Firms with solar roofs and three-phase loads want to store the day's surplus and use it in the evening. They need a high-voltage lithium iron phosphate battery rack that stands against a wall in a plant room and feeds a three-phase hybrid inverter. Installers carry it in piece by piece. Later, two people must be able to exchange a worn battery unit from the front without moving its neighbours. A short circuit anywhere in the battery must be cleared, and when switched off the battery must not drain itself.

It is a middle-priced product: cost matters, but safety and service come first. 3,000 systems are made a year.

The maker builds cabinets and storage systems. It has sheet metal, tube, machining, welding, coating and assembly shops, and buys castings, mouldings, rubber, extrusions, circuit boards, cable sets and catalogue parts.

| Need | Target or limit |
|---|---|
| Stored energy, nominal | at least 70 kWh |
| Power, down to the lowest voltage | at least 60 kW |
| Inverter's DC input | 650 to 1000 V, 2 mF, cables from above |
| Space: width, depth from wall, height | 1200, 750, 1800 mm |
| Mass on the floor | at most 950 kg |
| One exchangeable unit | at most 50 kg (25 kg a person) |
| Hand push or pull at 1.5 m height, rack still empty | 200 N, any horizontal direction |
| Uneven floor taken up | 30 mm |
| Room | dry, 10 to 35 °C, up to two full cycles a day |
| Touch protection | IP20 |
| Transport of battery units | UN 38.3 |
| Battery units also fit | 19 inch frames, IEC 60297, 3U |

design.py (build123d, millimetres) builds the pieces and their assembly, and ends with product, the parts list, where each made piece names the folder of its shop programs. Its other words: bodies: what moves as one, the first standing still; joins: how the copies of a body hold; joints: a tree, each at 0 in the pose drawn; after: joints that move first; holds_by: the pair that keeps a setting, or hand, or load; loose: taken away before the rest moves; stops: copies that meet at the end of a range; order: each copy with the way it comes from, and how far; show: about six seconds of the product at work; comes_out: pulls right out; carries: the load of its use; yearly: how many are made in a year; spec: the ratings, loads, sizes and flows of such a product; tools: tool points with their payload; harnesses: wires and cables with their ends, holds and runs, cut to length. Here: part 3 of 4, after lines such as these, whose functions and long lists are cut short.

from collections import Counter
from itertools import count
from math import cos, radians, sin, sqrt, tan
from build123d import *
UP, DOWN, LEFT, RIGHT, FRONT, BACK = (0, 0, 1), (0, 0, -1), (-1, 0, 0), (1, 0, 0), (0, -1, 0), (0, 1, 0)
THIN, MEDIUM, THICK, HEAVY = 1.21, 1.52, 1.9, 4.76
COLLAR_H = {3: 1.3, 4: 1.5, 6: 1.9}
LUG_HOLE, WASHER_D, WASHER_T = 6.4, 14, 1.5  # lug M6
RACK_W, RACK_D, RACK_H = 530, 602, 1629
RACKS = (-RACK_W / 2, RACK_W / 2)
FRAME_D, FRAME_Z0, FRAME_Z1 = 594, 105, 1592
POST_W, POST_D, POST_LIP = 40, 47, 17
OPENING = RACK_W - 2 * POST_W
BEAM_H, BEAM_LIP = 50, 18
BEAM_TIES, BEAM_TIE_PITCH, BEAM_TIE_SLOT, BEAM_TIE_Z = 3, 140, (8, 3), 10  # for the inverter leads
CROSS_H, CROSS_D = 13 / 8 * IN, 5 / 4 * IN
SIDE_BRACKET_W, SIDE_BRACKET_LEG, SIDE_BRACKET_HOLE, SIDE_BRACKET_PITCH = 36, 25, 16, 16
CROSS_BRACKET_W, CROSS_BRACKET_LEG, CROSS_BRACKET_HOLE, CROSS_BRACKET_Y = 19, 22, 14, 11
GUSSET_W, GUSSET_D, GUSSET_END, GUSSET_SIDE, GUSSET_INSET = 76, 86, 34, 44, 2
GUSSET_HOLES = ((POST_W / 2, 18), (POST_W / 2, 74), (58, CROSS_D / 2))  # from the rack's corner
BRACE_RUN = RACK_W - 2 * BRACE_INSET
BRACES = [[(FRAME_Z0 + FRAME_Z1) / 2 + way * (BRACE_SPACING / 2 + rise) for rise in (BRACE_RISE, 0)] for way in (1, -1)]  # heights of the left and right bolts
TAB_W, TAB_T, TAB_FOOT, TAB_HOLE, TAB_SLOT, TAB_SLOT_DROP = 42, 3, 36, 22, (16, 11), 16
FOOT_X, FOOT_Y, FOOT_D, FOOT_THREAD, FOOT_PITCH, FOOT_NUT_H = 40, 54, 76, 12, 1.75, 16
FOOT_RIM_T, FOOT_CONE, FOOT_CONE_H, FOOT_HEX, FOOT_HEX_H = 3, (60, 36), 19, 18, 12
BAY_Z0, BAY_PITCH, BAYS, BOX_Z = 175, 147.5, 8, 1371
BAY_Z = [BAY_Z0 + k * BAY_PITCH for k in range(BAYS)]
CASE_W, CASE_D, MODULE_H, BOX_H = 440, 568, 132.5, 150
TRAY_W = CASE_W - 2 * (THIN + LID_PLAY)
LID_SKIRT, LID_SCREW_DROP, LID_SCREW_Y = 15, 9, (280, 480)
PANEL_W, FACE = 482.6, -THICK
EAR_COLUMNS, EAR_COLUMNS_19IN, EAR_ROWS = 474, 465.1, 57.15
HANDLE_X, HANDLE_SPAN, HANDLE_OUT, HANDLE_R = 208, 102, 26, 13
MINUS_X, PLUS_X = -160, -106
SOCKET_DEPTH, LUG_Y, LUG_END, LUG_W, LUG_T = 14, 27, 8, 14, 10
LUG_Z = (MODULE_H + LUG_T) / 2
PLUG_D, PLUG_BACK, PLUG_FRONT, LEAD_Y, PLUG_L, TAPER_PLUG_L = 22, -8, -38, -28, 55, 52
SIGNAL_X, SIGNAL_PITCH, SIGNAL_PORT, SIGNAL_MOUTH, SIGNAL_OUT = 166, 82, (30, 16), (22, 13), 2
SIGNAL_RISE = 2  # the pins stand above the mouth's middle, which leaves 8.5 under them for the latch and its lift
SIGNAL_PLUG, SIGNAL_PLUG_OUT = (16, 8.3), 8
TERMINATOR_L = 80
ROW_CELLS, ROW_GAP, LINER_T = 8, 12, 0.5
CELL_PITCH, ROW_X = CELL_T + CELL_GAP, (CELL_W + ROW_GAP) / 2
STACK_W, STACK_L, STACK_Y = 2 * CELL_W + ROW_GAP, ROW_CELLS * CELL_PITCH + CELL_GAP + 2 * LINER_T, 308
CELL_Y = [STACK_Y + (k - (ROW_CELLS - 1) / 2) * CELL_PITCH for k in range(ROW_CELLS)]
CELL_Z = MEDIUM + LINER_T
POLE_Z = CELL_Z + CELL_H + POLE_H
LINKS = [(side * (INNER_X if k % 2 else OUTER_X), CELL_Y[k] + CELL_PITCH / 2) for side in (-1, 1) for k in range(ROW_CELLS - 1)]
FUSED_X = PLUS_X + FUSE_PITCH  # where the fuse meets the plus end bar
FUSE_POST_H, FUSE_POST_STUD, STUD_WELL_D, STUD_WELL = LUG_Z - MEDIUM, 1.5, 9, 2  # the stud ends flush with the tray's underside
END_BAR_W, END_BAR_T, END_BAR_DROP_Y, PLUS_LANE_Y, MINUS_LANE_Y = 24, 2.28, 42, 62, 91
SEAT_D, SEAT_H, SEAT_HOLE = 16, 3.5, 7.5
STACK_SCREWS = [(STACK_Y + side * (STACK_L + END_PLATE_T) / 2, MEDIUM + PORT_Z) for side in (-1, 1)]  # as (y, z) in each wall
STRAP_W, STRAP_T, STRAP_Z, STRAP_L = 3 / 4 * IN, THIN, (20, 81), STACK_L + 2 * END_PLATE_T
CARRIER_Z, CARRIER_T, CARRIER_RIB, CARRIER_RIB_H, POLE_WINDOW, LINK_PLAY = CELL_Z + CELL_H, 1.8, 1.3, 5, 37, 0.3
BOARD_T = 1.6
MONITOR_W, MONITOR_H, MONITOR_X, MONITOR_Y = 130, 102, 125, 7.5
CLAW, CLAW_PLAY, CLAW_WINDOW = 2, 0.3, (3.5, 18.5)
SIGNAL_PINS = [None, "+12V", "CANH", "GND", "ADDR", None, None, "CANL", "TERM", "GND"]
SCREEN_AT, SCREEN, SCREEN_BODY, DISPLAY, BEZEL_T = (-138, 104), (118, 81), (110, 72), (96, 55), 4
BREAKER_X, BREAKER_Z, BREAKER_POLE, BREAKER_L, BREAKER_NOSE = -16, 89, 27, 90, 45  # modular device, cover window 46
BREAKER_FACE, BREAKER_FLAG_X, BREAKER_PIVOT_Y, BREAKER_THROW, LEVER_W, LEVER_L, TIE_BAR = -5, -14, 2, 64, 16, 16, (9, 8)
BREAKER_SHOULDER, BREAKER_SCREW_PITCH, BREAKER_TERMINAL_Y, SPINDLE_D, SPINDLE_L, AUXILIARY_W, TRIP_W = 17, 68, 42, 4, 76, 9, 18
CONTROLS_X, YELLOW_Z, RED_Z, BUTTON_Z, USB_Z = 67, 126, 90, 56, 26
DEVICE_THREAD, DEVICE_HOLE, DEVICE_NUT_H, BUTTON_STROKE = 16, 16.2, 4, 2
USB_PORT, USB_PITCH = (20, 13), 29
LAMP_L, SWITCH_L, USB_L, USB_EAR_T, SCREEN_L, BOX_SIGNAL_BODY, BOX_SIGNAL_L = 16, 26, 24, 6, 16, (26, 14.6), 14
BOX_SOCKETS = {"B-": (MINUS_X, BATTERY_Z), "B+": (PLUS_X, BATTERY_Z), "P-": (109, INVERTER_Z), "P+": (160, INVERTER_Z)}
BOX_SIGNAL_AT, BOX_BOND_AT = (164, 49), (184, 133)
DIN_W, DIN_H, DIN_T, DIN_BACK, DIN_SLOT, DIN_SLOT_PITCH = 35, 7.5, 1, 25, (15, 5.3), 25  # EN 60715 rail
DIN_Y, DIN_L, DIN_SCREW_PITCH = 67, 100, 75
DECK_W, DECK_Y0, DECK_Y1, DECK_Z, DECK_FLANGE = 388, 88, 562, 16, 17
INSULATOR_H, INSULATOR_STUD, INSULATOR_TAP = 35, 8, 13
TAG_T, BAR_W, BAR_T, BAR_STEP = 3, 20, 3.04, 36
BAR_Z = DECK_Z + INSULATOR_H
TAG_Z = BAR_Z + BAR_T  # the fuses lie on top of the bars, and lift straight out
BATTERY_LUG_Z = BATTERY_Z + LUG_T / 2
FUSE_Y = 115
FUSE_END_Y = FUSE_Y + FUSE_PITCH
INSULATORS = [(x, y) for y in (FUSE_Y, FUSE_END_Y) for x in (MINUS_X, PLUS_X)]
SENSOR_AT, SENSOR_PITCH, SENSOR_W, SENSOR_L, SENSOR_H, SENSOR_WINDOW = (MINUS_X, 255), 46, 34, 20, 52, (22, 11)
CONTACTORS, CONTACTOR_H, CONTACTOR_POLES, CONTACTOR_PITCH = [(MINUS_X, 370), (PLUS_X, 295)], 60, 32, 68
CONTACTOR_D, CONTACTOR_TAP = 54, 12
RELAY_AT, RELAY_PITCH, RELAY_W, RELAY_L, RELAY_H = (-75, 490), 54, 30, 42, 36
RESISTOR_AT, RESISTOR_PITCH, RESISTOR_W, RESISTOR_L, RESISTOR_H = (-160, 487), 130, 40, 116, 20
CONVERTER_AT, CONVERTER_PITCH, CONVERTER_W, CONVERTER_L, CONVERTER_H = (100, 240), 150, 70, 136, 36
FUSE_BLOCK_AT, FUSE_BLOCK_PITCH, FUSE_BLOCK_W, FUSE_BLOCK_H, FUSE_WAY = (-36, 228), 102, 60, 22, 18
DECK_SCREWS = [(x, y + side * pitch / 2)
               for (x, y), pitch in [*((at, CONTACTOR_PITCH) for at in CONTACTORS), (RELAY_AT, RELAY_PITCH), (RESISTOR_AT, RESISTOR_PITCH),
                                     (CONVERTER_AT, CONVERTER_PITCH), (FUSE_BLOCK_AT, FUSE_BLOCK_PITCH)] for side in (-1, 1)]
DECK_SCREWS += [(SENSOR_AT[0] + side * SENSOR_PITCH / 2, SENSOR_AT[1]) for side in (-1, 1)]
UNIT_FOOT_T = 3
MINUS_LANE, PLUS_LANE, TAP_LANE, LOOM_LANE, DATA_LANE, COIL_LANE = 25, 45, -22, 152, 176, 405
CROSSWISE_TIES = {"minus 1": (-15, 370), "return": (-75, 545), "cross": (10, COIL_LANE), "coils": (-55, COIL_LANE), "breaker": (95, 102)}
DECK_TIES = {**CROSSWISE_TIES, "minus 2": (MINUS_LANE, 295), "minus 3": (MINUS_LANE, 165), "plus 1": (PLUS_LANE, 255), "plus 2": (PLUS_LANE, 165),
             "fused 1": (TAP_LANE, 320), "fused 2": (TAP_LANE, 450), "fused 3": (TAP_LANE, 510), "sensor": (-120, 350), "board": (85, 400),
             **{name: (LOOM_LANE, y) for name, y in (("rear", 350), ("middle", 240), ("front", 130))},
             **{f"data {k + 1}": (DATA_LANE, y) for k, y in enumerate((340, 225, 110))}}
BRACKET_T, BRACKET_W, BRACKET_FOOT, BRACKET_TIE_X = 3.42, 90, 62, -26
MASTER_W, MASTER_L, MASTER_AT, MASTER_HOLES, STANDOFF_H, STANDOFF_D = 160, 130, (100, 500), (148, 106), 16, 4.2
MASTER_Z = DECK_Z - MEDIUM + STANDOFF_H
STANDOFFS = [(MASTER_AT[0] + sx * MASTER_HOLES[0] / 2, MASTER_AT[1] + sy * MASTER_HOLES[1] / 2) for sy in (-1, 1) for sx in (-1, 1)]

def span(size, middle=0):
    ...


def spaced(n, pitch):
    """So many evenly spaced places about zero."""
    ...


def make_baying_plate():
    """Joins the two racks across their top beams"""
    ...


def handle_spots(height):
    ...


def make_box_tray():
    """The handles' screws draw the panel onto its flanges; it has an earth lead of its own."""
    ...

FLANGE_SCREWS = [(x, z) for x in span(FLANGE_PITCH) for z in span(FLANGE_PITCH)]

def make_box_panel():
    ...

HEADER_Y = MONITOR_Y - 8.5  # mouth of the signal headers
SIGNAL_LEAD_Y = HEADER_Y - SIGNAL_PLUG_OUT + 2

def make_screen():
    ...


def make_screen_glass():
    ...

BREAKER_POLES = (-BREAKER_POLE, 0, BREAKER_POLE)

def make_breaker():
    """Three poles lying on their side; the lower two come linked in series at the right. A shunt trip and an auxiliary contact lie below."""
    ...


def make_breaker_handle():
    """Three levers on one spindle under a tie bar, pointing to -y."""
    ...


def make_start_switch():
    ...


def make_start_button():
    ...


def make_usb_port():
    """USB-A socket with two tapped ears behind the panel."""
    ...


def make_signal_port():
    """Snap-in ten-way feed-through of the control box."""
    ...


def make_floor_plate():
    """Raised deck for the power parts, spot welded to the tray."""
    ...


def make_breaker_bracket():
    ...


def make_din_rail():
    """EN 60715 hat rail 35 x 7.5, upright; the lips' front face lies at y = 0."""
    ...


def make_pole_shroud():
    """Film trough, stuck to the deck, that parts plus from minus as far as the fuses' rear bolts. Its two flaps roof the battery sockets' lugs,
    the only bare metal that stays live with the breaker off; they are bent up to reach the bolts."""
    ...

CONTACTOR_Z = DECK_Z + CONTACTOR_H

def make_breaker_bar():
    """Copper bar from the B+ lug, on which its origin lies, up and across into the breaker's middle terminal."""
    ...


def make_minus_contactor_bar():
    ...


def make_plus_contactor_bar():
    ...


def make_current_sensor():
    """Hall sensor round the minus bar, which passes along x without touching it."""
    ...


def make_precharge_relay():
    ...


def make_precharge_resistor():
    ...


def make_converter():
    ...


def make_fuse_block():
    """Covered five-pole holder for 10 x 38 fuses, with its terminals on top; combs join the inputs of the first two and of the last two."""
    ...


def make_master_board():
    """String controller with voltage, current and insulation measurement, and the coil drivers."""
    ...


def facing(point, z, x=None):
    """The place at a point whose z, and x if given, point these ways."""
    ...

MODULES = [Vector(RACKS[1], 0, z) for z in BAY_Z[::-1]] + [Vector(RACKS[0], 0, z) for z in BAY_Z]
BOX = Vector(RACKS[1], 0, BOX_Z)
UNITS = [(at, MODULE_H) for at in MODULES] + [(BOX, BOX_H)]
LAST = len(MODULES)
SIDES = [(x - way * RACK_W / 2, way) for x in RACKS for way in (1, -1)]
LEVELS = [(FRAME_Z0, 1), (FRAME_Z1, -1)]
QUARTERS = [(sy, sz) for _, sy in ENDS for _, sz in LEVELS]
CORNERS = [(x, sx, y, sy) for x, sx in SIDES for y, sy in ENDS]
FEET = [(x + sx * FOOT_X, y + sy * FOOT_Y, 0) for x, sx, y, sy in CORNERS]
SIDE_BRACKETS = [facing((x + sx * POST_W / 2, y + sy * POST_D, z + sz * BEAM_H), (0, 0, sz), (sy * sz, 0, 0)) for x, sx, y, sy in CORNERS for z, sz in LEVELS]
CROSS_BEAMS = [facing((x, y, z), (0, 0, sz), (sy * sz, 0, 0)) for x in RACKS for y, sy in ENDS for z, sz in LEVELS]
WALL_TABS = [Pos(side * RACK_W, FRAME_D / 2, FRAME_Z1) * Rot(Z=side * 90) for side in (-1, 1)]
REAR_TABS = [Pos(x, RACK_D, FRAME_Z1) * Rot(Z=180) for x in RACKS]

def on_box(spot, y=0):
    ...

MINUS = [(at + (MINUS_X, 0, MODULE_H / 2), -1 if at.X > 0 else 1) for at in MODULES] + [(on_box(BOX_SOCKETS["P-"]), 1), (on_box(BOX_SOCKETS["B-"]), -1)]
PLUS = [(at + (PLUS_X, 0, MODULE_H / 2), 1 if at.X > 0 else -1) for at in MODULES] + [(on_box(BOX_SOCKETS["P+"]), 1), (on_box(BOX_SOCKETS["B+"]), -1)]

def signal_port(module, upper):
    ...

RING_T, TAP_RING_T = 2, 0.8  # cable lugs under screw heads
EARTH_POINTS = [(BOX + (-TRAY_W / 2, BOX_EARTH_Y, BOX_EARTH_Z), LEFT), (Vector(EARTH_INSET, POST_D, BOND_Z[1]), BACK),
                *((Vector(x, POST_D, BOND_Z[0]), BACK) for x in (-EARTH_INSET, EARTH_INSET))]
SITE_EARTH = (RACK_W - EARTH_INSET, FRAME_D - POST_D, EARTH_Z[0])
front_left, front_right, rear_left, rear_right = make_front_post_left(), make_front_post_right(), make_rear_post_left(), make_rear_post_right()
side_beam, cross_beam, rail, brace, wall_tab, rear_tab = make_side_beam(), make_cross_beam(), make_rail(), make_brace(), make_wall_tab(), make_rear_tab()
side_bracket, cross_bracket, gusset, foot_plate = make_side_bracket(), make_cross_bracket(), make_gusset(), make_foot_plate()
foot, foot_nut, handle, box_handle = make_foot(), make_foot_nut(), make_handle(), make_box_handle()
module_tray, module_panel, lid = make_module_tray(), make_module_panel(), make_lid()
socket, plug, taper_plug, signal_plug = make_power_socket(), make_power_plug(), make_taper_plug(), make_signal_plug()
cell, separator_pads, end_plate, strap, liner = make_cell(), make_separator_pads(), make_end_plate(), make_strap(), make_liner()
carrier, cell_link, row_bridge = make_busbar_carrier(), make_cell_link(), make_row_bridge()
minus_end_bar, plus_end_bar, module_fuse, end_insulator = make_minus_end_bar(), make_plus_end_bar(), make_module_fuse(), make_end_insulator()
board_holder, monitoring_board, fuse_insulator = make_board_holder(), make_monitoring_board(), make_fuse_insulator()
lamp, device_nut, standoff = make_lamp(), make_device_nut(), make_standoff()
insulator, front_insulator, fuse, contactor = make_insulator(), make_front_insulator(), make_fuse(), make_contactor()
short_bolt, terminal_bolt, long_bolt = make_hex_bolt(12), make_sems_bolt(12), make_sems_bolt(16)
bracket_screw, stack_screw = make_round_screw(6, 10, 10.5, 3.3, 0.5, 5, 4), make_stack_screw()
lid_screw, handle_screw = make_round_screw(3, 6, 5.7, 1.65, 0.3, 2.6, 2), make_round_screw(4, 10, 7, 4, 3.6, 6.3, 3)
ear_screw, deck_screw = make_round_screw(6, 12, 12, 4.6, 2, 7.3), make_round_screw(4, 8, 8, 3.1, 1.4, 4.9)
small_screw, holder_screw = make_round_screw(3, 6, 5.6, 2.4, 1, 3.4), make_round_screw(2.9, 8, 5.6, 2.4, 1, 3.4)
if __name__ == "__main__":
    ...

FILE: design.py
    assembly = Compound(children=[
        *[Pos(x - RACK_W / 2, 0) * front_left for x in RACKS],  # Front post left
        *[Pos(x + RACK_W / 2, 0) * front_right for x in RACKS],  # Front post right
        *[Pos(x - RACK_W / 2, FRAME_D) * Rot(Z=180) * rear_left for x in RACKS],  # Rear post left
        *[Pos(x + RACK_W / 2, FRAME_D) * Rot(Z=180) * rear_right for x in RACKS],  # Rear post right
        *[facing((x, FRAME_D / 2, z), (0, 0, sz), (sx, 0, 0)) * side_beam for x, sx in SIDES for z, sz in LEVELS],  # Side beam
        *[place * side_bracket for place in SIDE_BRACKETS],  # Side bracket
        *[place * facing(at, way) * bracket_screw for place in SIDE_BRACKETS for x in span(SIDE_BRACKET_PITCH)
          for at, way in (((x, SIDE_BRACKET_HOLE, THICK), UP), ((x, THICK, SIDE_BRACKET_HOLE), BACK))],  # Side bracket screw
        *[place * cross_beam for place in CROSS_BEAMS],  # Cross beam
        *[place * Pos(x, 0, CROSS_H) * Rot(Y=turn) * cross_bracket for place in CROSS_BEAMS for x, turn in zip(span(OPENING), (0, -90))],  # Cross bracket
        *[place * facing(at, way) * bracket_screw for place in CROSS_BEAMS for s in (-1, 1)
          for at, way in (((s * (OPENING / 2 - CROSS_BRACKET_HOLE), CROSS_BRACKET_Y, CROSS_H + THICK), UP),
                          ((s * (OPENING / 2 - THICK), CROSS_BRACKET_Y, CROSS_H + CROSS_BRACKET_HOLE), (-s, 0, 0)))],  # Cross bracket screw
        *[facing((x, y, FRAME_Z1 + THICK / 2), (0, 0, sx * sy), (sx, 0, 0)) * gusset for x, sx, y, sy in CORNERS],  # Gusset
        *[Pos(x + sx * dx, y + sy * dy, FRAME_Z1 + THICK) * short_bolt for x, sx, y, sy in CORNERS for dx, dy in GUSSET_HOLES],  # Gusset bolt
        *[facing((x, y, FRAME_Z0 - HEAVY / 2), (0, 0, sx * sy), (sx, 0, 0)) * foot_plate for x, sx, y, sy in CORNERS],  # Foot plate
        *[facing((x + sx * dx, y + sy * dy, FRAME_Z0 - HEAVY), DOWN) * short_bolt for x, sx, y, sy in CORNERS for dx, dy in GUSSET_HOLES[2:]],  # Foot plate bolt
        *[Pos(x, y, FRAME_Z0 - HEAVY) * foot_nut for x, y, _ in FEET],  # Foot nut
        *[Pos(at) * foot for at in FEET],  # Foot
        *[facing((x, FRAME_D + THICK, (left + right) / 2), FRONT, (BRACE_RUN, 0, right - left)) * brace for x in RACKS for left, right in BRACES],  # Brace
        *[facing((x + dx, FRAME_D + THICK, z), BACK) * short_bolt for x in RACKS for ends in BRACES for dx, z in zip(span(BRACE_RUN), ends)],  # Brace bolt
        *[place * wall_tab for place in WALL_TABS],  # Wall tab
        *[place * rear_tab for place in REAR_TABS],  # Rear tab
        *[place * Pos(0, TAB_HOLE, TAB_T) * short_bolt for pair in zip(WALL_TABS, REAR_TABS) for place in pair],  # Wall tab bolt
        Pos(0, FRAME_D / 2, FRAME_Z1) * make_baying_plate(),  # Baying plate-1
        *[Pos(x, FRAME_D / 2, FRAME_Z1 + THICK) * short_bolt for x in (-TAB_HOLE, TAB_HOLE)],  # Baying bolt
        *[facing(at + Vector(way) * RING_T, way) * terminal_bolt for at, way in EARTH_POINTS],  # Earth bolt
        facing(SITE_EARTH, FRONT) * terminal_bolt,  # Site earth bolt-1
        *[facing((x + sx * POST_W, FRAME_D / 2, z), UP, (sx, 0, 0)) * rail for x, sx in SIDES for z in [*BAY_Z, BOX_Z]],  # Rail

        Pos(BOX) * make_box_tray(),  # Box tray-1
        Pos(BOX) * make_floor_plate(),  # Floor plate-1
        Pos(BOX + (BREAKER_X, 0, 0)) * make_breaker_bracket(),  # Breaker bracket-1
        Pos(on_box((BREAKER_X, BREAKER_Z), DIN_Y)) * make_din_rail(),  # DIN rail-1
        *[facing(on_box((BREAKER_X, z), DIN_Y + DIN_H - DIN_T), FRONT) * deck_screw for z in span(DIN_SCREW_PITCH, BREAKER_Z)],  # DIN rail screw
        *[Pos(BOX + (x, y, DECK_Z)) * front_insulator for x, y in INSULATORS[:2]],  # Front insulator
        *[Pos(BOX + (x, y, DECK_Z)) * insulator for x, y in INSULATORS[2:]],  # Insulator
        *[Pos(BOX + (x, FUSE_Y, TAG_Z)) * fuse for x in (MINUS_X, PLUS_X)],  # Fuse
        Pos(BOX + (PLUS_X, LUG_Y, BATTERY_LUG_Z)) * make_breaker_bar(),  # Breaker bar-1
        Pos(BOX + ((MINUS_X + PLUS_X) / 2, 0, 0)) * make_pole_shroud(),  # Pole shroud-1
        Pos(BOX + (*SENSOR_AT, DECK_Z)) * Rot(Z=90) * make_current_sensor(),  # Current sensor-1
        Pos(BOX + (MINUS_X, FUSE_END_Y, BAR_Z)) * make_minus_contactor_bar(),  # Minus contactor bar-1
        Pos(BOX + (PLUS_X, FUSE_END_Y, BAR_Z)) * make_plus_contactor_bar(),  # Plus contactor bar-1
        *[Pos(BOX + (x, y, TAG_Z + TAG_T + (RING_T if y == FUSE_Y else TAP_RING_T))) * long_bolt for x, y in INSULATORS],  # Insulator bolt
        *[Pos(BOX + (x, y, DECK_Z)) * contactor for x, y in CONTACTORS],  # Contactor
        *[Pos(BOX + (x, y + dy, CONTACTOR_Z + t)) * terminal_bolt for (x, y), tap in zip(CONTACTORS, (0, TAP_RING_T))
          for dy, t in zip(span(CONTACTOR_POLES), (BAR_T, RING_T + tap))],  # Contactor bolt
        *[Pos(BOX + (x, LUG_Y, z + LUG_T / 2 + t)) * terminal_bolt for (x, z), t in zip(BOX_SOCKETS.values(), (BAR_T, BAR_T, RING_T, RING_T))],  # Box terminal bolt
        Pos(BOX + (*RELAY_AT, DECK_Z)) * make_precharge_relay(),  # Precharge relay-1
        Pos(BOX + (*RESISTOR_AT, DECK_Z)) * make_precharge_resistor(),  # Precharge resistor-1
        Pos(BOX + (*CONVERTER_AT, DECK_Z)) * make_converter(),  # Converter-1
        Pos(BOX + (*FUSE_BLOCK_AT, DECK_Z)) * make_fuse_block(),  # Fuse block-1
        *[Pos(BOX + (x, y, DECK_Z + UNIT_FOOT_T)) * deck_screw for x, y in DECK_SCREWS],  # Deck screw
        *[Pos(BOX + (x, y, DECK_Z - MEDIUM)) * standoff for x, y in STANDOFFS],  # Standoff
        Pos(BOX + (*MASTER_AT, MASTER_Z)) * make_master_board(),  # Master board-1
        *[Pos(BOX + (x, y, MASTER_Z + BOARD_T)) * small_screw for x, y in STANDOFFS],  # Board screw

        *[Pos(at) * module_tray for at in MODULES],  # Module tray
        *[Pos(at + (0, STACK_Y, MEDIUM)) * liner for at in MODULES],  # Liner
        *[Pos(at + (0, STACK_Y, CELL_Z)) * separator_pads for at in MODULES],  # Separator pads
        *[Pos(at + (s * ROW_X, y, CELL_Z)) * Rot(Z=180 * (k + 1)) * cell for at in MODULES for s in (-1, 1) for k, y in enumerate(CELL_Y)],  # Cell
        *[Pos(at + (0, STACK_Y, CELL_Z)) * end_insulator for at in MODULES],  # End insulator
        *[Pos(at + (0, STACK_Y + s * STACK_L / 2, MEDIUM)) * Rot(Z=90 - 90 * s) * end_plate for at in MODULES for s in (-1, 1)],  # End plate
        *[Pos(at + (0, STACK_Y, z)) * strap for at in MODULES for z in STRAP_Z],  # Strap
        *[Pos(at + (0, 0, CARRIER_Z)) * carrier for at in MODULES],  # Busbar carrier
        *[Pos(at + (x, y, POLE_Z)) * cell_link for at in MODULES for x, y in LINKS],  # Cell link
        *[Pos(at + (0, CELL_Y[-1], POLE_Z)) * Rot(Z=90) * row_bridge for at in MODULES],  # Row bridge
        *[Pos(at + (MINUS_X, 0, 0)) * minus_end_bar for at in MODULES],  # Minus end bar
        *[Pos(at + (FUSED_X, 0, 0)) * plus_end_bar for at in MODULES],  # Plus end bar
        *[Pos(at + (FUSED_X, LUG_Y, MEDIUM)) * fuse_insulator for at in MODULES],  # Fuse insulator
        *[Pos(at + (PLUS_X, LUG_Y, LUG_Z)) * Rot(Z=-90) * module_fuse for at in MODULES],  # Module fuse
        *[Pos(at + (x, LUG_Y, LUG_Z + t)) * long_bolt for at in MODULES
          for x, t in ((PLUS_X, TAG_T), (MINUS_X, END_BAR_T), (FUSED_X, TAG_T + END_BAR_T))],  # Terminal bolt
        *[facing(at + (s * (TRAY_W / 2 - SEAT_H), y, z), (s, 0, 0)) * stack_screw for at in MODULES for s in (-1, 1) for y, z in STACK_SCREWS],  # Stack screw

        *[Pos(at + (0, 0, h)) * lid for at, h in UNITS],  # Lid
        *[Pos(at) * module_panel for at in MODULES],  # Module panel
        *[Pos(at) * board_holder for at in MODULES],  # Board holder
        *[facing(at + (SIGNAL_X, FACE, MODULE_H / 2), FRONT) * holder_screw for at in MODULES],  # Holder screw
        *[facing(at + (MONITOR_X, MONITOR_Y, MODULE_H / 2), BACK, LEFT) * monitoring_board for at in MODULES],  # Monitoring board
        Pos(BOX) * make_box_panel(),  # Box panel-1
        Pos(on_box(SCREEN_AT)) * make_screen(),  # Screen-1
        Pos(on_box(SCREEN_AT)) * make_screen_glass(),  # Screen glass-1
        Pos(on_box((BREAKER_X, BREAKER_Z))) * make_breaker(),  # Breaker-1
        Pos(on_box((BREAKER_X, BREAKER_Z), BREAKER_PIVOT_Y)) * Rot(Z=BREAKER_THROW / 2) * make_breaker_handle(),  # Breaker handle-1
        Pos(on_box((CONTROLS_X, YELLOW_Z))) * lamp,  # Yellow lamp-1
        Pos(on_box((CONTROLS_X, RED_Z))) * lamp,  # Red lamp-1
        Pos(on_box((CONTROLS_X, BUTTON_Z))) * make_start_switch(),  # Start switch-1
        Pos(on_box((CONTROLS_X, BUTTON_Z))) * make_start_button(),  # Start button-1
        *[Pos(on_box((CONTROLS_X, z))) * device_nut for z in (YELLOW_Z, RED_Z, BUTTON_Z)],  # Device nut
        Pos(on_box((CONTROLS_X, USB_Z))) * make_usb_port(),  # USB port-1
        *[facing(on_box((x, USB_Z), FACE), FRONT) * small_screw for x in span(USB_PITCH, CONTROLS_X)],  # USB screw
        Pos(on_box(BOX_SIGNAL_AT)) * make_signal_port(),  # Signal port-1

        *[Pos(at + (x, FACE, MODULE_H / 2)) * handle for at in MODULES for x in (-HANDLE_X, HANDLE_X)],  # Handle
        *[Pos(BOX + (x, FACE, BOX_H / 2)) * box_handle for x in (-HANDLE_X, HANDLE_X)],  # Box handle
        *[facing(on_box(spot, MEDIUM), BACK) * handle_screw for spot in handle_spots(BOX_H)],  # Handle screw
        *[facing(at + (s * CASE_W / 2, y, h - LID_SCREW_DROP), (s, 0, 0)) * lid_screw for at, h in UNITS for s in (-1, 1) for y in LID_SCREW_Y],  # Lid screw
        *[facing(at + (x, FACE, z), FRONT) * ear_screw for at, h in UNITS for x in span(EAR_COLUMNS) for z in span(EAR_ROWS, h / 2)],  # Ear screw
        *[Pos(at) * socket for at, _ in MINUS],  # Minus socket
        *[Pos(at) * socket for at, _ in PLUS],  # Plus socket
        *[Pos(at) * Rot(Y=90 - 90 * way) * plug for at, way in MINUS[:-1]],  # Minus plug
        *[Pos(at) * Rot(Y=90 - 90 * way) * plug for at, way in PLUS[:-1]],  # Plus plug
        Pos(MINUS[-1][0]) * Rot(Y=180) * taper_plug,  # Minus box plug-1
        Pos(PLUS[-1][0]) * Rot(Y=180) * taper_plug,  # Plus box plug-1
        *[Pos(at) * signal_plug for at in (signal_port(LAST - 1, True), signal_port(LAST, False))],  # Signal plug
    ])


# ---------------------------------------------------------------- pieces

WHITE, BLACK, ORANGE = "#f2f2f2 paint", "#1c1c1c plastic", "#ff6a1e plastic"


def tapped(d, pitch, start, end, male=False):
    return {"male": male, "d": d, "pitch": pitch, "from": list(start), "to": list(end)}


def made(material, finish, *names, **words):
    return {name: {"folder": name.lower().replace(" ", "_"), "material": material, "finish": finish, **words} for name in names}


def standard(size, *names):
    return {name: {"bought": size, "finish": "zinc steel"} for name in names}


def unit(description, material, finish, grams, threads=()):
    return {"bought": description, "material": material, "finish": finish, "grams": grams, **({"threads": list(threads)} if threads else {})}


def sems(length, grams, *names):
    thread = tapped(6, 1, (0, 0, 0), (0, 0, WASHER_T - length), True)
    return dict.fromkeys(names, unit(f"hexagon bolt M6 x {length} with captive conical washer", "steel", "zinc steel", grams, [thread]))


def insulator_unit(height, stud, grams):
    threads = [tapped(6, 1, (0, 0, STUD_WELL), (0, 0, -stud), True), tapped(6, 1, (0, 0, height), (0, 0, height - INSULATOR_TAP))]
    return unit(f"standoff insulator {height:.0f} mm, 1500 V, M6 stud and insert", "BMC", "#a82820 plastic", grams, threads)


SOCKET_THREADS = [tapped(6, 1, (0, LUG_Y, LUG_T / 2), (0, LUG_Y, -LUG_T / 2))] + [tapped(3, 0.5, (x, FACE, z), (x, COLLAR_H[3], z), True) for x, z in FLANGE_SCREWS]
SOCKET = "battery socket 1500 V 120 A, 8 mm pin with insulated tip, M6 lug, with four captive M3 flange screws, keyed "
PLUG = "quick-lock battery elbow plug 1500 V 120 A for 25 mm2, keyed "
BREAKER = "DC circuit breaker, three poles, 1000 V 125 A 10 kA, not polarised, with auxiliary contact and shunt trip 12 V 12 W"
SCREEN_UNIT = "touch screen 4.3 inch 12 V 2 W, snap-in"
START_SWITCH = "push button switch 16 mm, latching, two poles, 12 V 5 A"

PIECES = {
    **made("steel DC01", WHITE, "Front post left", "Front post right", "Rear post left", "Rear post right", "Side beam", "Rail", "Cross bracket",
           "Gusset", "Brace", "Wall tab", "Rear tab", "Baying plate", "Module tray", "Module panel", "Box tray", "Box panel", "Lid", "Floor plate", "Breaker bracket"),
    **made("mild steel S235", WHITE, "Cross beam", "Foot plate", "Handle", "Box handle"),
    **made("steel DC01", "zinc steel", "Side bracket"),
    **made("aluminium 6063-T6", "aluminium", "End plate"),
    **made("stainless steel 304", "black paint", "Strap"),
    **made("aluminium 1350", "aluminium", "Cell link", "Row bridge"),
    **made("aluminium 1350", "nickel", "Minus end bar", "Plus end bar"),
    **made("copper ETP", "#ff6a1e plastic", "Breaker bar", "Minus contactor bar", "Plus contactor bar"),
    **made("foam", "black foam", "Separator pads"),
    **made("PC V0", "#d8d4c4 plastic", "End insulator", "Pole shroud"),
    **made("PC V0", "#d8d4c4 plastic", "Liner", flexible=True),
    **made("PC-ABS V0", BLACK, "Busbar carrier", "Board holder"),
    **made("FR4", "green plastic", "Monitoring board", "Master board"),
    **standard("ISO7380 M6x10", "Side bracket screw", "Cross bracket screw"),
    **standard("ISO4017 M6x12", "Gusset bolt", "Foot plate bolt", "Brace bolt", "Wall tab bolt", "Baying bolt"),
    **sems(12, 6, "Contactor bolt", "Box terminal bolt", "Earth bolt", "Site earth bolt"),
    **sems(16, 7, "Terminal bolt", "Insulator bolt"),
    **standard("ISO7045 M6x12", "Ear screw"),
    **standard("ISO4762 M4x10", "Handle screw"),
    **standard("ISO7045 M4x8", "Deck screw", "DIN rail screw"),
    **standard("ISO7380 M3x6", "Lid screw"),
    **standard("ISO7045 M3x6", "USB screw", "Board screw"),
    **standard("TAPPING 2.9x8", "Holder screw"),
    **standard("STANDOFF M3x16", "Standoff"),
    "Stack screw": unit("flanged button head socket screw M6 x 16 with locking patch", "steel", "zinc steel", 5, [tapped(6, 1, (0, 0, 0), (0, 0, -16), True)]),
    "Foot": unit("levelling foot M12 x 75, base 76", "steel", "chrome", 260, [tapped(FOOT_THREAD, FOOT_PITCH, (0, 0, FOOT_CONE_H + FOOT_HEX_H), (0, 0, FRAME_Z0), True)]),
    "Foot nut": unit("collar weld nut M12 x 16", "mild steel S235", "steel", 30, [tapped(FOOT_THREAD, FOOT_PITCH, (0, 0, 0), (0, 0, -FOOT_NUT_H))]),
    "Cell": unit("LiFePO4 prismatic cell 3.2 V 100 Ah, 160 x 50 x 118, film-wrapped", "aluminium 3003-H14", "#1f56b8 plastic", 2000),
    "Minus socket": unit(SOCKET + "minus", "PA6-GF30 V0", BLACK, 40, SOCKET_THREADS),
    "Plus socket": unit(SOCKET + "plus", "PA6-GF30 V0", ORANGE, 40, SOCKET_THREADS),
    "Minus plug": unit(PLUG + "minus", "PA6-GF30 V0", BLACK, 45),
    "Plus plug": unit(PLUG + "plus", "PA6-GF30 V0", ORANGE, 45),

    "Minus box plug": unit(PLUG + "minus, tapered boot", "PA6-GF30 V0", BLACK, 50),
    "Plus box plug": unit(PLUG + "plus, tapered boot", "PA6-GF30 V0", ORANGE, 50),
    "Signal plug": unit("latching plug, 2 x 5 ways, 3 mm pitch", "PA6 V0", BLACK, 2),
    "Signal port": unit("snap-in panel feed-through socket, 2 x 5 ways, 3 mm pitch", "PA6 V0", BLACK, 6),
    "USB port": unit("USB-A panel socket with rear header", "PVC", BLACK, 15, [tapped(3, 0.5, (x, 0, 0), (x, USB_EAR_T, 0)) for x in span(USB_PITCH)]),
    "Screen": unit(SCREEN_UNIT, "PC-ABS V0", "#0c0c0c plastic", 150),
    "Screen glass": unit(SCREEN_UNIT, "glass", "#6e6e70 plastic", 15),
    "Breaker": unit(BREAKER, "PA6 V0", "#e8e8e6 plastic", 480),
    "Breaker handle": unit(BREAKER, "PA6 V0", "#3f6fc0 plastic", 20),
    "Yellow lamp": unit("LED indicator lamp 16 mm, yellow, 12 V 0.2 W", "PC", "#e6dc14 plastic", 12, [tapped(DEVICE_THREAD, 1, (0, FACE, 0), (0, LAMP_L, 0), True)]),
    "Red lamp": unit("LED indicator lamp 16 mm, red, 12 V 0.2 W", "PC", "#e8141c plastic", 12, [tapped(DEVICE_THREAD, 1, (0, FACE, 0), (0, LAMP_L, 0), True)]),
    "Start switch": unit(START_SWITCH, "aluminium", BLACK, 14, [tapped(DEVICE_THREAD, 1, (0, FACE, 0), (0, SWITCH_L, 0), True)]),
    "Start button": unit(START_SWITCH, "aluminium", "#38383a plastic", 3),
    "Device nut": unit("panel nut M16 x 1", "brass", "nickel", 4, [tapped(DEVICE_THREAD, 1, (0, 0, 0), (0, DEVICE_NUT_H, 0))]),
    "DIN rail": unit("DIN rail EN 60715 35 x 7.5, slotted, 100 long", "steel", "zinc steel", 32),
    "Insulator": insulator_unit(INSULATOR_H, INSULATOR_STUD, 45),
    "Front insulator": insulator_unit(INSULATOR_H + BAR_T, INSULATOR_STUD, 48),
    "Fuse insulator": insulator_unit(FUSE_POST_H, FUSE_POST_STUD, 65),
    "Fuse": unit("battery fuse 1000 V DC 160 A 50 kA, bolted tags at 100", "copper", "#e4e0d4 plastic", 240),
    "Module fuse": unit("battery fuse 1000 V DC 315 A 50 kA, offset tags at 100, one slotted", "copper", "#e4e0d4 plastic", 250),
    "Current sensor": unit("Hall current sensor 200 A, insulated for 1000 V, supply 5 V 0.1 W", "PBT-GF30 V0", "#2a4fa0 plastic", 60),
    "Contactor": unit("sealed DC contactor 1000 V 150 A, coil 12 V 6 W", "PBT-GF30 V0", BLACK, 430,
                      [tapped(6, 1, (0, y, CONTACTOR_H), (0, y, CONTACTOR_H - CONTACTOR_TAP)) for y in span(CONTACTOR_POLES)]),
    "Precharge relay": unit("sealed DC relay 1000 V 20 A, coil 12 V 3 W, 6.3 tabs", "PBT-GF30 V0", BLACK, 140),
    "Precharge resistor": unit("aluminium-clad self-limiting PTC resistor 100 ohm, 1000 V, 2000 J, 6.3 tabs", "aluminium", "aluminium", 220),
    "Converter": unit("isolated DC converter 200-1000 V to 12 V 4.2 A, reinforced insulation, with enable input", "aluminium", "aluminium", 480),
    "Fuse block": unit("five-pole fuse block with 10x38 fuses 1000 V DC, 4, 10, 4, 1 and 10 A", "PA6 V0", "#c8c8c8 plastic", 210),
}


# ---------------------------------------------------------------- joins and order of assembly

def share(name, n, each=1):
    """The copies that belong to the n-th frame, rack or unit, where each has so many."""
    return [f"{name}-{(n - 1) * each + k + 1}" for k in range(each)]


def put(copies, way=None, travel=20):
    return {"put": [copies] if isinstance(copies, str) else list(copies), **({"from": list(way), "travel": travel} if way else {})}


def posts_of(n):
    """Front and rear post of the n-th side frame."""
    return [f"{end} post {'left' if n % 2 else 'right'}-{(n + 1) // 2}" for end in ("Front", "Rear")]


def side_frame_steps(n):
    rails, beams, brackets = share("Rail", n, BAYS + 1), share("Side beam", n, 2), share("Side bracket", n, 4)
    inward, outward = (SIDES[n - 1][1], 0, 0), (-SIDES[n - 1][1], 0, 0)
    sill = {"group": f"sill {n}", "steps": [put(beams[0]), put(share("Foot plate", n, 2), DOWN), put(share("Foot nut", n, 2), DOWN)]}
    screws = [share("Side bracket screw", 4 * (n - 1) + k + 1, 4) for k in range(len(QUARTERS))]
    steps = [put(rails[0]), put(posts_of(n), outward), put(rails[1:], inward), put(brackets, outward, 50),
             *(put(four[1::2], (0, sy, 0)) for four, (sy, _) in zip(screws, QUARTERS)), sill, put(f"@sill {n}", DOWN, 60), put(beams[1], UP, 60),
             *(put(four[0::2], (0, 0, sz)) for four, (_, sz) in zip(screws, QUARTERS))]
    return {"group": f"side frame {n}", "steps": steps}


def rack_steps(n):
    beams = range(4 * n - 3, 4 * n + 1)
    post_screws = [share("Cross bracket screw", k, 4)[1::2][::sy * sz] for k, (sy, sz) in zip(beams, QUARTERS)]
    left, right = zip(*post_screws)
    steps = [side_frame_steps(2 * n - 1), put(f"@side frame {2 * n - 1}")]
    for k in beams:
        steps += [{"group": f"cross beam {k}", "steps": [put(f"Cross beam-{k}"), put(share("Cross bracket", k, 2), UP if k % 2 else DOWN),
                                                         put(share("Cross bracket screw", k, 4)[0::2], UP if k % 2 else DOWN, 35)]},
                  put(f"@cross beam {k}", RIGHT, 40)]
    steps += [put(left, RIGHT, 35), side_frame_steps(2 * n), put(f"@side frame {2 * n}", RIGHT, 40), put(right, LEFT, 35),
              put(share("Gusset", n, 4), UP), put(share("Gusset bolt", n, 12), UP)]
    steps += [put(share("Foot plate bolt", n, 4), DOWN, 35), put(share("Foot", n, 4), DOWN, 30), put(share("Brace", n, 2), BACK), put(share("Brace bolt", n, 4), BACK),
              put([f"Wall tab-{n}", f"Rear tab-{n}"], UP), put(share("Wall tab bolt", n, 2), UP, 50)]
    return {"group": f"rack {n}", "steps": steps}


def lid_steps(n):
    screws = share("Lid screw", n, 4)
    return [{"put": [f"Lid-{n}"], "path": [[0, 20, 0], [0, 0, 30]]}, put(screws[:2], LEFT, 40), put(screws[2:], RIGHT, 40)]


def module_steps(n):
    cells, plates, straps = share("Cell", n, 2 * ROW_CELLS), share("End plate", n, 2), share("Strap", n, 2)
    bolts, screws = share("Terminal bolt", n, 3), share("Stack screw", n, 4)
    stack = [put(f"Separator pads-{n}"), put(cells[:ROW_CELLS], UP, 130), put(cells[ROW_CELLS:], UP, 130),
             put(f"End insulator-{n}", UP, 130), put(plates[0], FRONT), put(plates[1], BACK),
             put(straps[0], DOWN, 50), put(straps[1], UP, 50), put(f"Busbar carrier-{n}", UP),
             put([*share("Cell link", n, len(LINKS)), f"Row bridge-{n}", f"Minus end bar-{n}", f"Plus end bar-{n}"], UP), {"put": [f"Liner-{n}"], "in_place": "wound"}]
    return {"group": f"module {n}", "steps": [
        put(f"Module tray-{n}"), {"group": f"front {n}", "steps": [put(f"Module panel-{n}"), put(share("Handle", n, 2), FRONT, 30)]}, put(f"@front {n}", FRONT),
        put([f"Minus socket-{n}", f"Plus socket-{n}"], FRONT, 45), {"put": [f"Board holder-{n}"], "path": [[CLAW, 0, 0], [0, 45, 0], [0, 0, MODULE_H]]},
        put(f"Holder screw-{n}", FRONT, 40), {"put": [f"Monitoring board-{n}"], "path": [[0, 35, 0], [0, 0, MODULE_H]]},
        put(f"Fuse insulator-{n}", UP, 140), {"put": [f"Module fuse-{n}"], "path": [[0, 0, 15], [0, 10, 0], [0, 0, 65]]}, put(bolts[0], UP, 80),
        {"group": f"stack {n}", "steps": stack}, put(f"@stack {n}", UP, 140), put(screws[:2], LEFT, 50), put(screws[2:], RIGHT, 50), put(bolts[1:], UP, 80), *lid_steps(n)]}


def box_steps():
    n, deck_screws = LAST + 1, share("Deck screw", 1, len(DECK_SCREWS))
    sockets = [f"{pole} socket-{k}" for pole in ("Minus", "Plus") for k in (n, n + 1)]
    fascia = [put("Box panel-1"), put(["Yellow lamp-1", "Red lamp-1"], FRONT, 40), put(["Start switch-1", "Start button-1"], FRONT, 45),
              put(share("Device nut", 1, 3), BACK, 40), put(sockets, FRONT, 50), put(["Screen-1", "Screen glass-1"], FRONT, 45),
              put("Signal port-1", FRONT, 45), put("USB port-1", BACK, 45), put(share("USB screw", 1, 2), FRONT, 35)]
    return {"group": "control box", "steps": [
        put("Box tray-1"), {"group": "deck", "steps": [put("Floor plate-1"), put(share("Standoff", 1, 4), DOWN, 25)]}, put("@deck", UP, BOX_H),
        put("Breaker bracket-1", UP, BOX_H), put("DIN rail-1", FRONT, 80), put(share("DIN rail screw", 1, 2), FRONT, 90),
        put([*share("Front insulator", 1, 2), *share("Insulator", 1, 2), *share("Contactor", 1, 2),
             "Precharge relay-1", "Precharge resistor-1", "Converter-1", "Fuse block-1"], UP, BOX_H),
        put(deck_screws[:-2], UP, BOX_H), {"put": ["Master board-1"], "path": [[0, 0, 5], [0, -10, 0], [0, 0, BOX_H]]},
        put(share("Board screw", 1, 4), UP, BOX_H), put(["Breaker-1", "Breaker handle-1"], FRONT, 80),
        {"put": ["Breaker bar-1"], "path": [[-20, 0, 0], [0, 0, BOX_H]]},
        {"group": "box front", "steps": fascia}, put("@box front", FRONT, 65), put(share("Box handle", 1, 2), FRONT, 30), put(share("Handle screw", 1, 4), BACK),
        {"group": "sensed bar", "steps": [put("Minus contactor bar-1"), put("Current sensor-1", FRONT, 65)]}, put("@sensed bar", UP, BOX_H), put(deck_screws[-2:], UP, BOX_H),
        put("Plus contactor bar-1", UP, BOX_H), put(["Fuse-1", "Fuse-2"], UP, BOX_H),
        put([*share("Insulator bolt", 1, len(INSULATORS)), *share("Contactor bolt", 1, 4), *share("Box terminal bolt", 1, 4)], UP, BOX_H),
        put("Pole shroud-1", UP, BOX_H), *lid_steps(n)]}


def module_joins(n):
    """Bars are laser welded to the poles. The pads are dry: the cells go in between them with play, before the press shuts.
    The carrier and the band's end faces are adhesive backed. Structural adhesive holds each cell down on the liner, and the liner on the tray's floor."""
    cells, links = share("Cell", n, 2 * ROW_CELLS), iter(share("Cell link", n, len(LINKS)))
    rows = cells[:ROW_CELLS], cells[ROW_CELLS:]
    bars = [(next(links), pair) for row in rows for pair in zip(row, row[1:])]
    bars += [(f"Row bridge-{n}", (rows[0][-1], rows[1][-1])), (f"Minus end bar-{n}", rows[0][:1]), (f"Plus end bar-{n}", rows[1][:1])]
    return [*([copy, f"Module panel-{n}", "weld"] for copy in (f"Module tray-{n}", *share("Handle", n, 2))),  # MIG fillets; stitches along the floor
            *([bar, pole, "weld"] for bar, poles in bars for pole in poles),
            *([f"End insulator-{n}", copy, "glue"] for copy in (f"Separator pads-{n}", *share("End plate", n, 2))),
            *([band, plate, "tie"] for band in share("Strap", n, 2) for plate in share("End plate", n, 2)),
            *([f"Liner-{n}", copy, "glue"] for copy in (*cells, f"Module tray-{n}")),
            *([f"Busbar carrier-{n}", row[0], "glue"] for row in rows), [f"Monitoring board-{n}", f"Board holder-{n}", "snap"]]


def copies_in(step):
    return [copy for inner in step["steps"] for copy in copies_in(inner)] if "steps" in step else [copy for copy in step["put"] if copy[0] != "@"]


NUMBERS = range(1, LAST + 1)
LEADS = {"return lead": [f"Minus plug-{LAST}", "Minus box plug-1"], "power jumper": [f"Minus plug-{LAST - 1}", f"Plus plug-{LAST}"],
         "signal jumper": share("Signal plug", 1, 2)}
MATED = [(f"{pole} plug-{n}", f"{pole} socket-{n}") for pole in ("Minus", "Plus") for n in range(1, LAST + 2)]
MATED += [(f"{pole} box plug-1", f"{pole} socket-{LAST + 2}") for pole in ("Minus", "Plus")]
EAR_SCREWS = {f"ear screw {k + 1}": (copy, MODULES[-1] + (x, 0, z)) for k, (copy, (x, z)) in
              enumerate(zip(share("Ear screw", LAST, 4), [(x, z) for x in span(EAR_COLUMNS) for z in span(EAR_ROWS, MODULE_H / 2)]))}
UNPLUGGED, UNSCREWED, SHOWN_OUT = CASE_D + 50, 14 * 360, 280
LOADING = sorted(NUMBERS, key=lambda n: MODULES[n - 1].Z)


# ---------------------------------------------------------------- wiring
# String, 819.2 V 100 A: sixteen modules in series by 25 mm2 jumpers, to B+ and B- of the box.
#   B+, two breaker poles, fuse, contactor K2, P+. B-, one breaker pole, fuse, Hall sensor, contactor K1, P-. P+ and P- go on to the inverter.
#   Three short, sleeved 4 mm2 feeds reach the fuse block. They bear 280,000 A2s, more than the main fuses let through; all thinner wire is fused.
#   Precharge, 9 A falling for 0.6 s, 870 J: relay K3 and the PTC resistor bridge K2, with a 10 A fuse at each end for their wires.
#   Into a short the resistor turns high-ohmic after 2000 J and then bears the whole string.
#   The master board reads the string on J3 and J5 (4 A fuses), the load side on J4 (1 A fuse) and the current on J9.
#   All of this wire is rated 1500 V; feeds and taps are sleeved as well, and the longer leads are tied down apart from the 12 V wiring.
# Auxiliary, 12 V 4.2 A: the converter takes it from the string through the two 4 A fuses. It passes the master board's 4 A fuse.
#   The converter's enable runs through the breaker's auxiliary contact, so the inverter can't keep the contactors shut behind an open breaker,
#   and then to ground by the start switch's first pole or the master's own hold transistor. The second pole tells the master of a stop:
#   it ramps the inverter down, opens the contactors, checks them on J4, and only then lets go of its supply.
#   On an empty cell or a welded contactor it first fires the breaker's shunt trip.
#   J1 drives the coils K1, K2 (0.5 A each), K3 (0.25 A) and the trip (1 A). J2 reaches switch, lamps and screen by the panel harness's plug pair.
#   USB (J10) and the signal chain (J11) have screened twisted pairs. Every unit has a plug or terminals.
#   Signal chain, 12 V 0.6 A behind a 1 A fuse: supply, CAN and an address line from board to board.
# Each module, 51.2 V: a 315 A fuse behind its plus socket clears shorts that don't pass the box.
#   Its sensing harness brings 17 taps and 4 thermistors to its monitoring board.
# Earth: the modules' welded cases and the box's panel by their ear screws, the master board's ground by its screws,
#   the box's tray and the second rack by 16 mm2 leads.
#   The site's earth conductor goes under the bolt at the foot of the right rear post.

RED_LEAD, BLACK_LEAD, EARTH_LEAD, AMPS = "25 mm2 silicone 1500 V red", "25 mm2 silicone 1500 V black", "16 mm2 green-yellow", 100
POWER_LEAD_D = 9
INVERTER_WAYS = {"Plus": (RED_LEAD, 238, 21, 198, -36), "Minus": (BLACK_LEAD, 263, 17, 186, -12)}  # free length, rise over the plug, x and y where it turns in
SIGNAL_CABLE = {"kind": "6x0.14 twisted pair cable", "d": 4.4}


def plug_end(pole, n):
    """Where the cable leaves the plug on the n-th socket of that pole."""
    at, way = (PLUS if pole == "Plus" else MINUS)[n - 1]
    tapered = n == LAST + 2
    return {"on": f"{pole} socket-{n}", "drawn": f"{pole} box plug-1" if tapered else f"{pole} plug-{n}", "by": "mould", "out": (0, 0, way),
            "at": at + (0, LEAD_Y, way * (TAPER_PLUG_L if tapered else PLUG_L)), "amps": 120, "mm2": 25}


def run(*way):
    """From end a to end b: free lengths, holds, and the points along which the fitter bends it."""
    return {"via": ["a", *way, "b"], "dressed": len(way) > 1}


def across(a, b, y, z):
    """The two corners of a lead that runs level between its ends."""
    return [(end["at"].X, y, z) for end in (a, b)]


def slung(right, left, y, z, r):
    """A lead that hangs from the right rack to the left one in two bends of radius r."""
    bend = [(r - r * cos(radians(angle)), z + r - r * sin(radians(angle))) for angle in range(0, 91, 15)]
    return [*((right - inward, y, height) for inward, height in bend), *((left + inward, y, height) for inward, height in bend[::-1])]


def lead(name, a, b, wire, amps, *way, **more):
    return {"name": name, "ends": {"a": a, "b": b}, "runs": [run(*way)], "wires": [[name, "a.1", "b.1", wire, amps]], **more}


def inverter_leads():
    """They turn in under the top beam, and are tied together along the side beam's lip. The site's cable way takes them from the rack's open top."""
    x, z = RACK_W - POST_W - POWER_LEAD_D, FRAME_Z1 - BEAM_LIP + 3
    holds = {f"beam {k + 1}": {"tie": f"Side beam-{2 * len(SIDES)}", "at": (x, FRAME_D / 2 + y, z), "along": BACK} for k, y in enumerate(spaced(BEAM_TIES, BEAM_TIE_PITCH))}
    ties, ends, wires = list(holds), {}, []
    runs = [[a, BEAM_TIE_PITCH, b] for a, b in zip(ties, ties[1:])]
    for pole, (wire, length, rise, lane, y) in INVERTER_WAYS.items():
        ends[pole], ends[f"{pole} out"] = plug_end(pole, LAST + 1), {"by": "open", "at": (BOX.X + lane + 18, FRAME_D - GUSSET_D - 8, FRAME_Z1), "out": (0, -1, -1)}
        way = [ends[pole]["at"] + (0, 0, rise), *in_box((lane, y, BOX_H + 20), (lane, POST_D, BOX_H + 15))]
        runs += [{"via": [pole, length, *way, ties[0]], "dressed": True}, [ties[-1], 70, f"{pole} out"]]
        wires.append([f"Inverter {pole.lower()}", f"{pole}.1", f"{pole} out.1", wire, AMPS])
    return {"name": "Inverter leads", "ends": ends, "holds": holds, "runs": runs, "wires": wires}


def power_leads():
    leads = [lead("String plus", plug_end("Plus", LAST + 2), plug_end("Plus", 1), RED_LEAD, AMPS, 38)]  # straight; its two plugs go on together
    for n in range(1, LAST):
        a, b = plug_end("Minus", n), plug_end("Plus", n + 1)
        if n == BAYS:
            leads.append(lead("Rack to rack power", a, b, RED_LEAD, AMPS, 570, *slung(a["at"].X, b["at"].X, LEAD_Y, FRAME_Z0 + 15, 45)))
        else:
            leads.append(lead(f"Power jumper {n}", a, b, RED_LEAD, AMPS, 79, *across(a, b, LEAD_Y, (a["at"].Z + b["at"].Z) / 2)))
    a, b = plug_end("Minus", LAST), plug_end("Minus", LAST + 2)
    leads.append(lead("String minus", a, b, BLACK_LEAD, AMPS, 551, *across(a, b, LEAD_Y, (a["at"].Z + b["at"].Z) / 2)))
    return [*leads, inverter_leads()]


def signal_end(n, upper):
    way, plug = UP if upper else DOWN, f"Signal plug-{n - LAST + 2}"
    if (n, upper) in ((LAST - 1, True), (LAST, False)):
        return {"on": plug, "drawn": plug, "by": "mould", "at": signal_port(n, upper) + (0, SIGNAL_LEAD_Y, way[2] * SIGNAL_PLUG[1] / 2), "out": way}
    return {"board": f"Monitoring board-{n}", "ref": "J2" if upper else "J1", "out": FRONT, "exit": way, "keyed": "both headers are wired alike"}


def signal_lead(name, a, b, *way):
    address = ">".join({"J1": "ADDR_LOWER", "J2": "ADDR_UPPER"}.get(end.get("ref"), "ADDR") for end in (a, b))
    cores = [[address if net == "ADDR" else net, str(pin), str(pin), "black", 0.6 if net in ("+12V", "GND") else 0.05]
             for pin, net in enumerate(SIGNAL_PINS, 1) if net not in (None, "TERM")]
    return {"name": name, "ends": {"a": a, "b": b}, "runs": [run(*way)], "cables": [{**SIGNAL_CABLE, "from": "a", "to": "b", "cores": cores}]}


def signal_leads():
    port = {"on": "Signal port-1", "by": "Micro-Fit 2x5", "at": on_box(BOX_SIGNAL_AT, HEADER_Y) + (0, 0, SIGNAL_RISE), "out": FRONT, "row": RIGHT, "exit": DOWN}
    a, b = signal_end(BAYS, False), signal_end(BAYS + 1, False)
    return [signal_lead("Box signal", port, signal_end(1, True), 100),
            *(signal_lead(f"Signal jumper {n}", signal_end(n, n > BAYS), signal_end(n + 1, n < BAYS), 61) for n in range(1, LAST) if n != BAYS),
            signal_lead("Rack to rack signal", a, b, 629, *slung(RACKS[1] + SIGNAL_X, RACKS[0] + SIGNAL_X, SIGNAL_LEAD_Y, FRAME_Z0 + 14, 70))]


def terminator():
    """Plug in the last free header. Its sleeved loop of wire lays that board's 120 ohm across the bus."""
    tip = {"by": "splice", "at": signal_port(LAST, True) + (3, SIGNAL_LEAD_Y, TERMINATOR_L), "along": UP, "body": "module"}
    return {"name": "Terminator", "ends": {"a": signal_end(LAST, True), "b": tip}, "runs": [{"via": ["a", TERMINATOR_L - 3, "b"], "cover": "shrink"}],
            "wires": [[name, f"a.{SIGNAL_PINS.index(net) + 1}", "b.1", "AWG22 black", 0.05] for net, name in (("CANH", "CANH"), ("TERM", "TERM>CANH"))]}


def ring(copy, at, out, stud=UP):
    return {"on": copy, "by": "ring M6", "at": at, "out": out, "row": stud}


def earth_lug(copy, k, out):
    at, way = EARTH_POINTS[k]
    return ring(copy, at, out, way)


def breaker_terminal(side, pole):
    at = on_box((BREAKER_X + side * BREAKER_L / 2, BREAKER_Z + BREAKER_POLES[pole]), BREAKER_TERMINAL_Y)
    return {"on": "Breaker-1", "by": "ferrule", "at": at, "out": (side, 0, 0), "amps": 125, "mm2": 50}


# The steps after which the box's leads go in. The breaker's terminals are tightened before the panel hides their screws.
BREAKER_WIRED, BOX_WIRED = "Breaker-1", "Box terminal bolt-1"


def deck_ties(d, *names):
    """Cable ties through the floor plate's slots, round a bundle d across."""
    return {name: {"tie": "Floor plate-1", "at": BOX + (*DECK_TIES[name], DECK_Z + d / 2 + 0.5), "along": RIGHT if name in CROSSWISE_TIES else FRONT} for name in names}


def in_box(*way):
    return [BOX + step if isinstance(step, tuple) else step for step in way]


def box_leads():
    minus, plus = (ring(f"Contactor-{k}", BOX + (x, y + CONTACTOR_POLES / 2, CONTACTOR_Z), out) for k, (x, y), out in zip(count(1), CONTACTORS, (RIGHT, (1, 0.6, 0))))
    minus_fuse, plus_fuse = (ring(f"Fuse-{k}", BOX + (x, FUSE_Y, TAG_Z + TAG_T), (0.2, -1, 0)) for k, x in ((1, MINUS_X), (2, PLUS_X)))
    minus_in, minus_out, plus_out = (ring(f"{pole} socket-{n}", on_box(BOX_SOCKETS[name], LUG_Y) + (0, 0, LUG_T / 2), out) for pole, n, name, out in
                                     (("Minus", LAST + 2, "B-", BACK), ("Minus", LAST + 1, "P-", (-0.2, 1, 0)), ("Plus", LAST + 1, "P+", (-0.6, 1, 0))))
    low, high, y, behind = DECK_Z + 5, BREAKER_Z + BREAKER_POLE, BREAKER_TERMINAL_Y, DIN_Y + DIN_H + BRACKET_T + 5
    bracket = {"tie": "Breaker bracket-1", "at": BOX + (BREAKER_X + BRACKET_TIE_X, behind, high), "along": LEFT}
    return [lead("Minus to breaker", {**minus_in, "after": BOX_WIRED}, breaker_terminal(-1, 2), BLACK_LEAD, AMPS,
                 *in_box(159, (MINUS_X, 62, 55), (MINUS_X, 62, high), (-100, y, high)), after=BREAKER_WIRED),
            lead("Minus from breaker", breaker_terminal(1, 2), {**minus_fuse, "after": BOX_WIRED}, BLACK_LEAD, AMPS,
                 *in_box(145, (56, y, high), (56, behind + 4, high), "bracket", 168, (-153, behind - 2, high), (-153, behind - 2, 61)),
                 after=BREAKER_WIRED, holds={"bracket": bracket}),
            lead("Plus from breaker", breaker_terminal(-1, 0), {**plus_fuse, "after": BOX_WIRED}, RED_LEAD, AMPS, *in_box(82, (-91, y, 62)), after=BREAKER_WIRED),
            lead("Minus output", minus, minus_out, BLACK_LEAD, AMPS,
                 *in_box(162, (-85, 378, 80), (-45, 370, low), "minus 1", 104, (MINUS_LANE, 370, low), "minus 2", 130, "minus 3", 192, (MINUS_LANE, 145, low), (100, 72, high)),
                 after=BOX_WIRED, holds=deck_ties(POWER_LEAD_D, "minus 1", "minus 2", "minus 3")),
            lead("Plus output", plus, plus_out, RED_LEAD, AMPS,
                 *in_box(225, (-60, 335, 80), (PLUS_LANE, 325, 62), (PLUS_LANE, 280, low), "plus 1", 90, "plus 2", 206, (PLUS_LANE, 145, low), (135, 69, high)),
                 after=BOX_WIRED, holds=deck_ties(POWER_LEAD_D, "plus 1", "plus 2")),
            lead("Box earth", earth_lug("Box tray-1", 0, FRONT), earth_lug("Front post left-2", 1, LEFT), EARTH_LEAD, 0, 168),
            lead("Rack earth", earth_lug("Front post right-1", 2, DOWN), earth_lug("Front post left-2", 3, DOWN), EARTH_LEAD, 0, 90)]


def terminal(copy, by, at, out, **more):
    """A tab or a push-in terminal on a bought unit."""
    return {"on": copy, "by": by, "at": BOX + at, "out": out, **more}
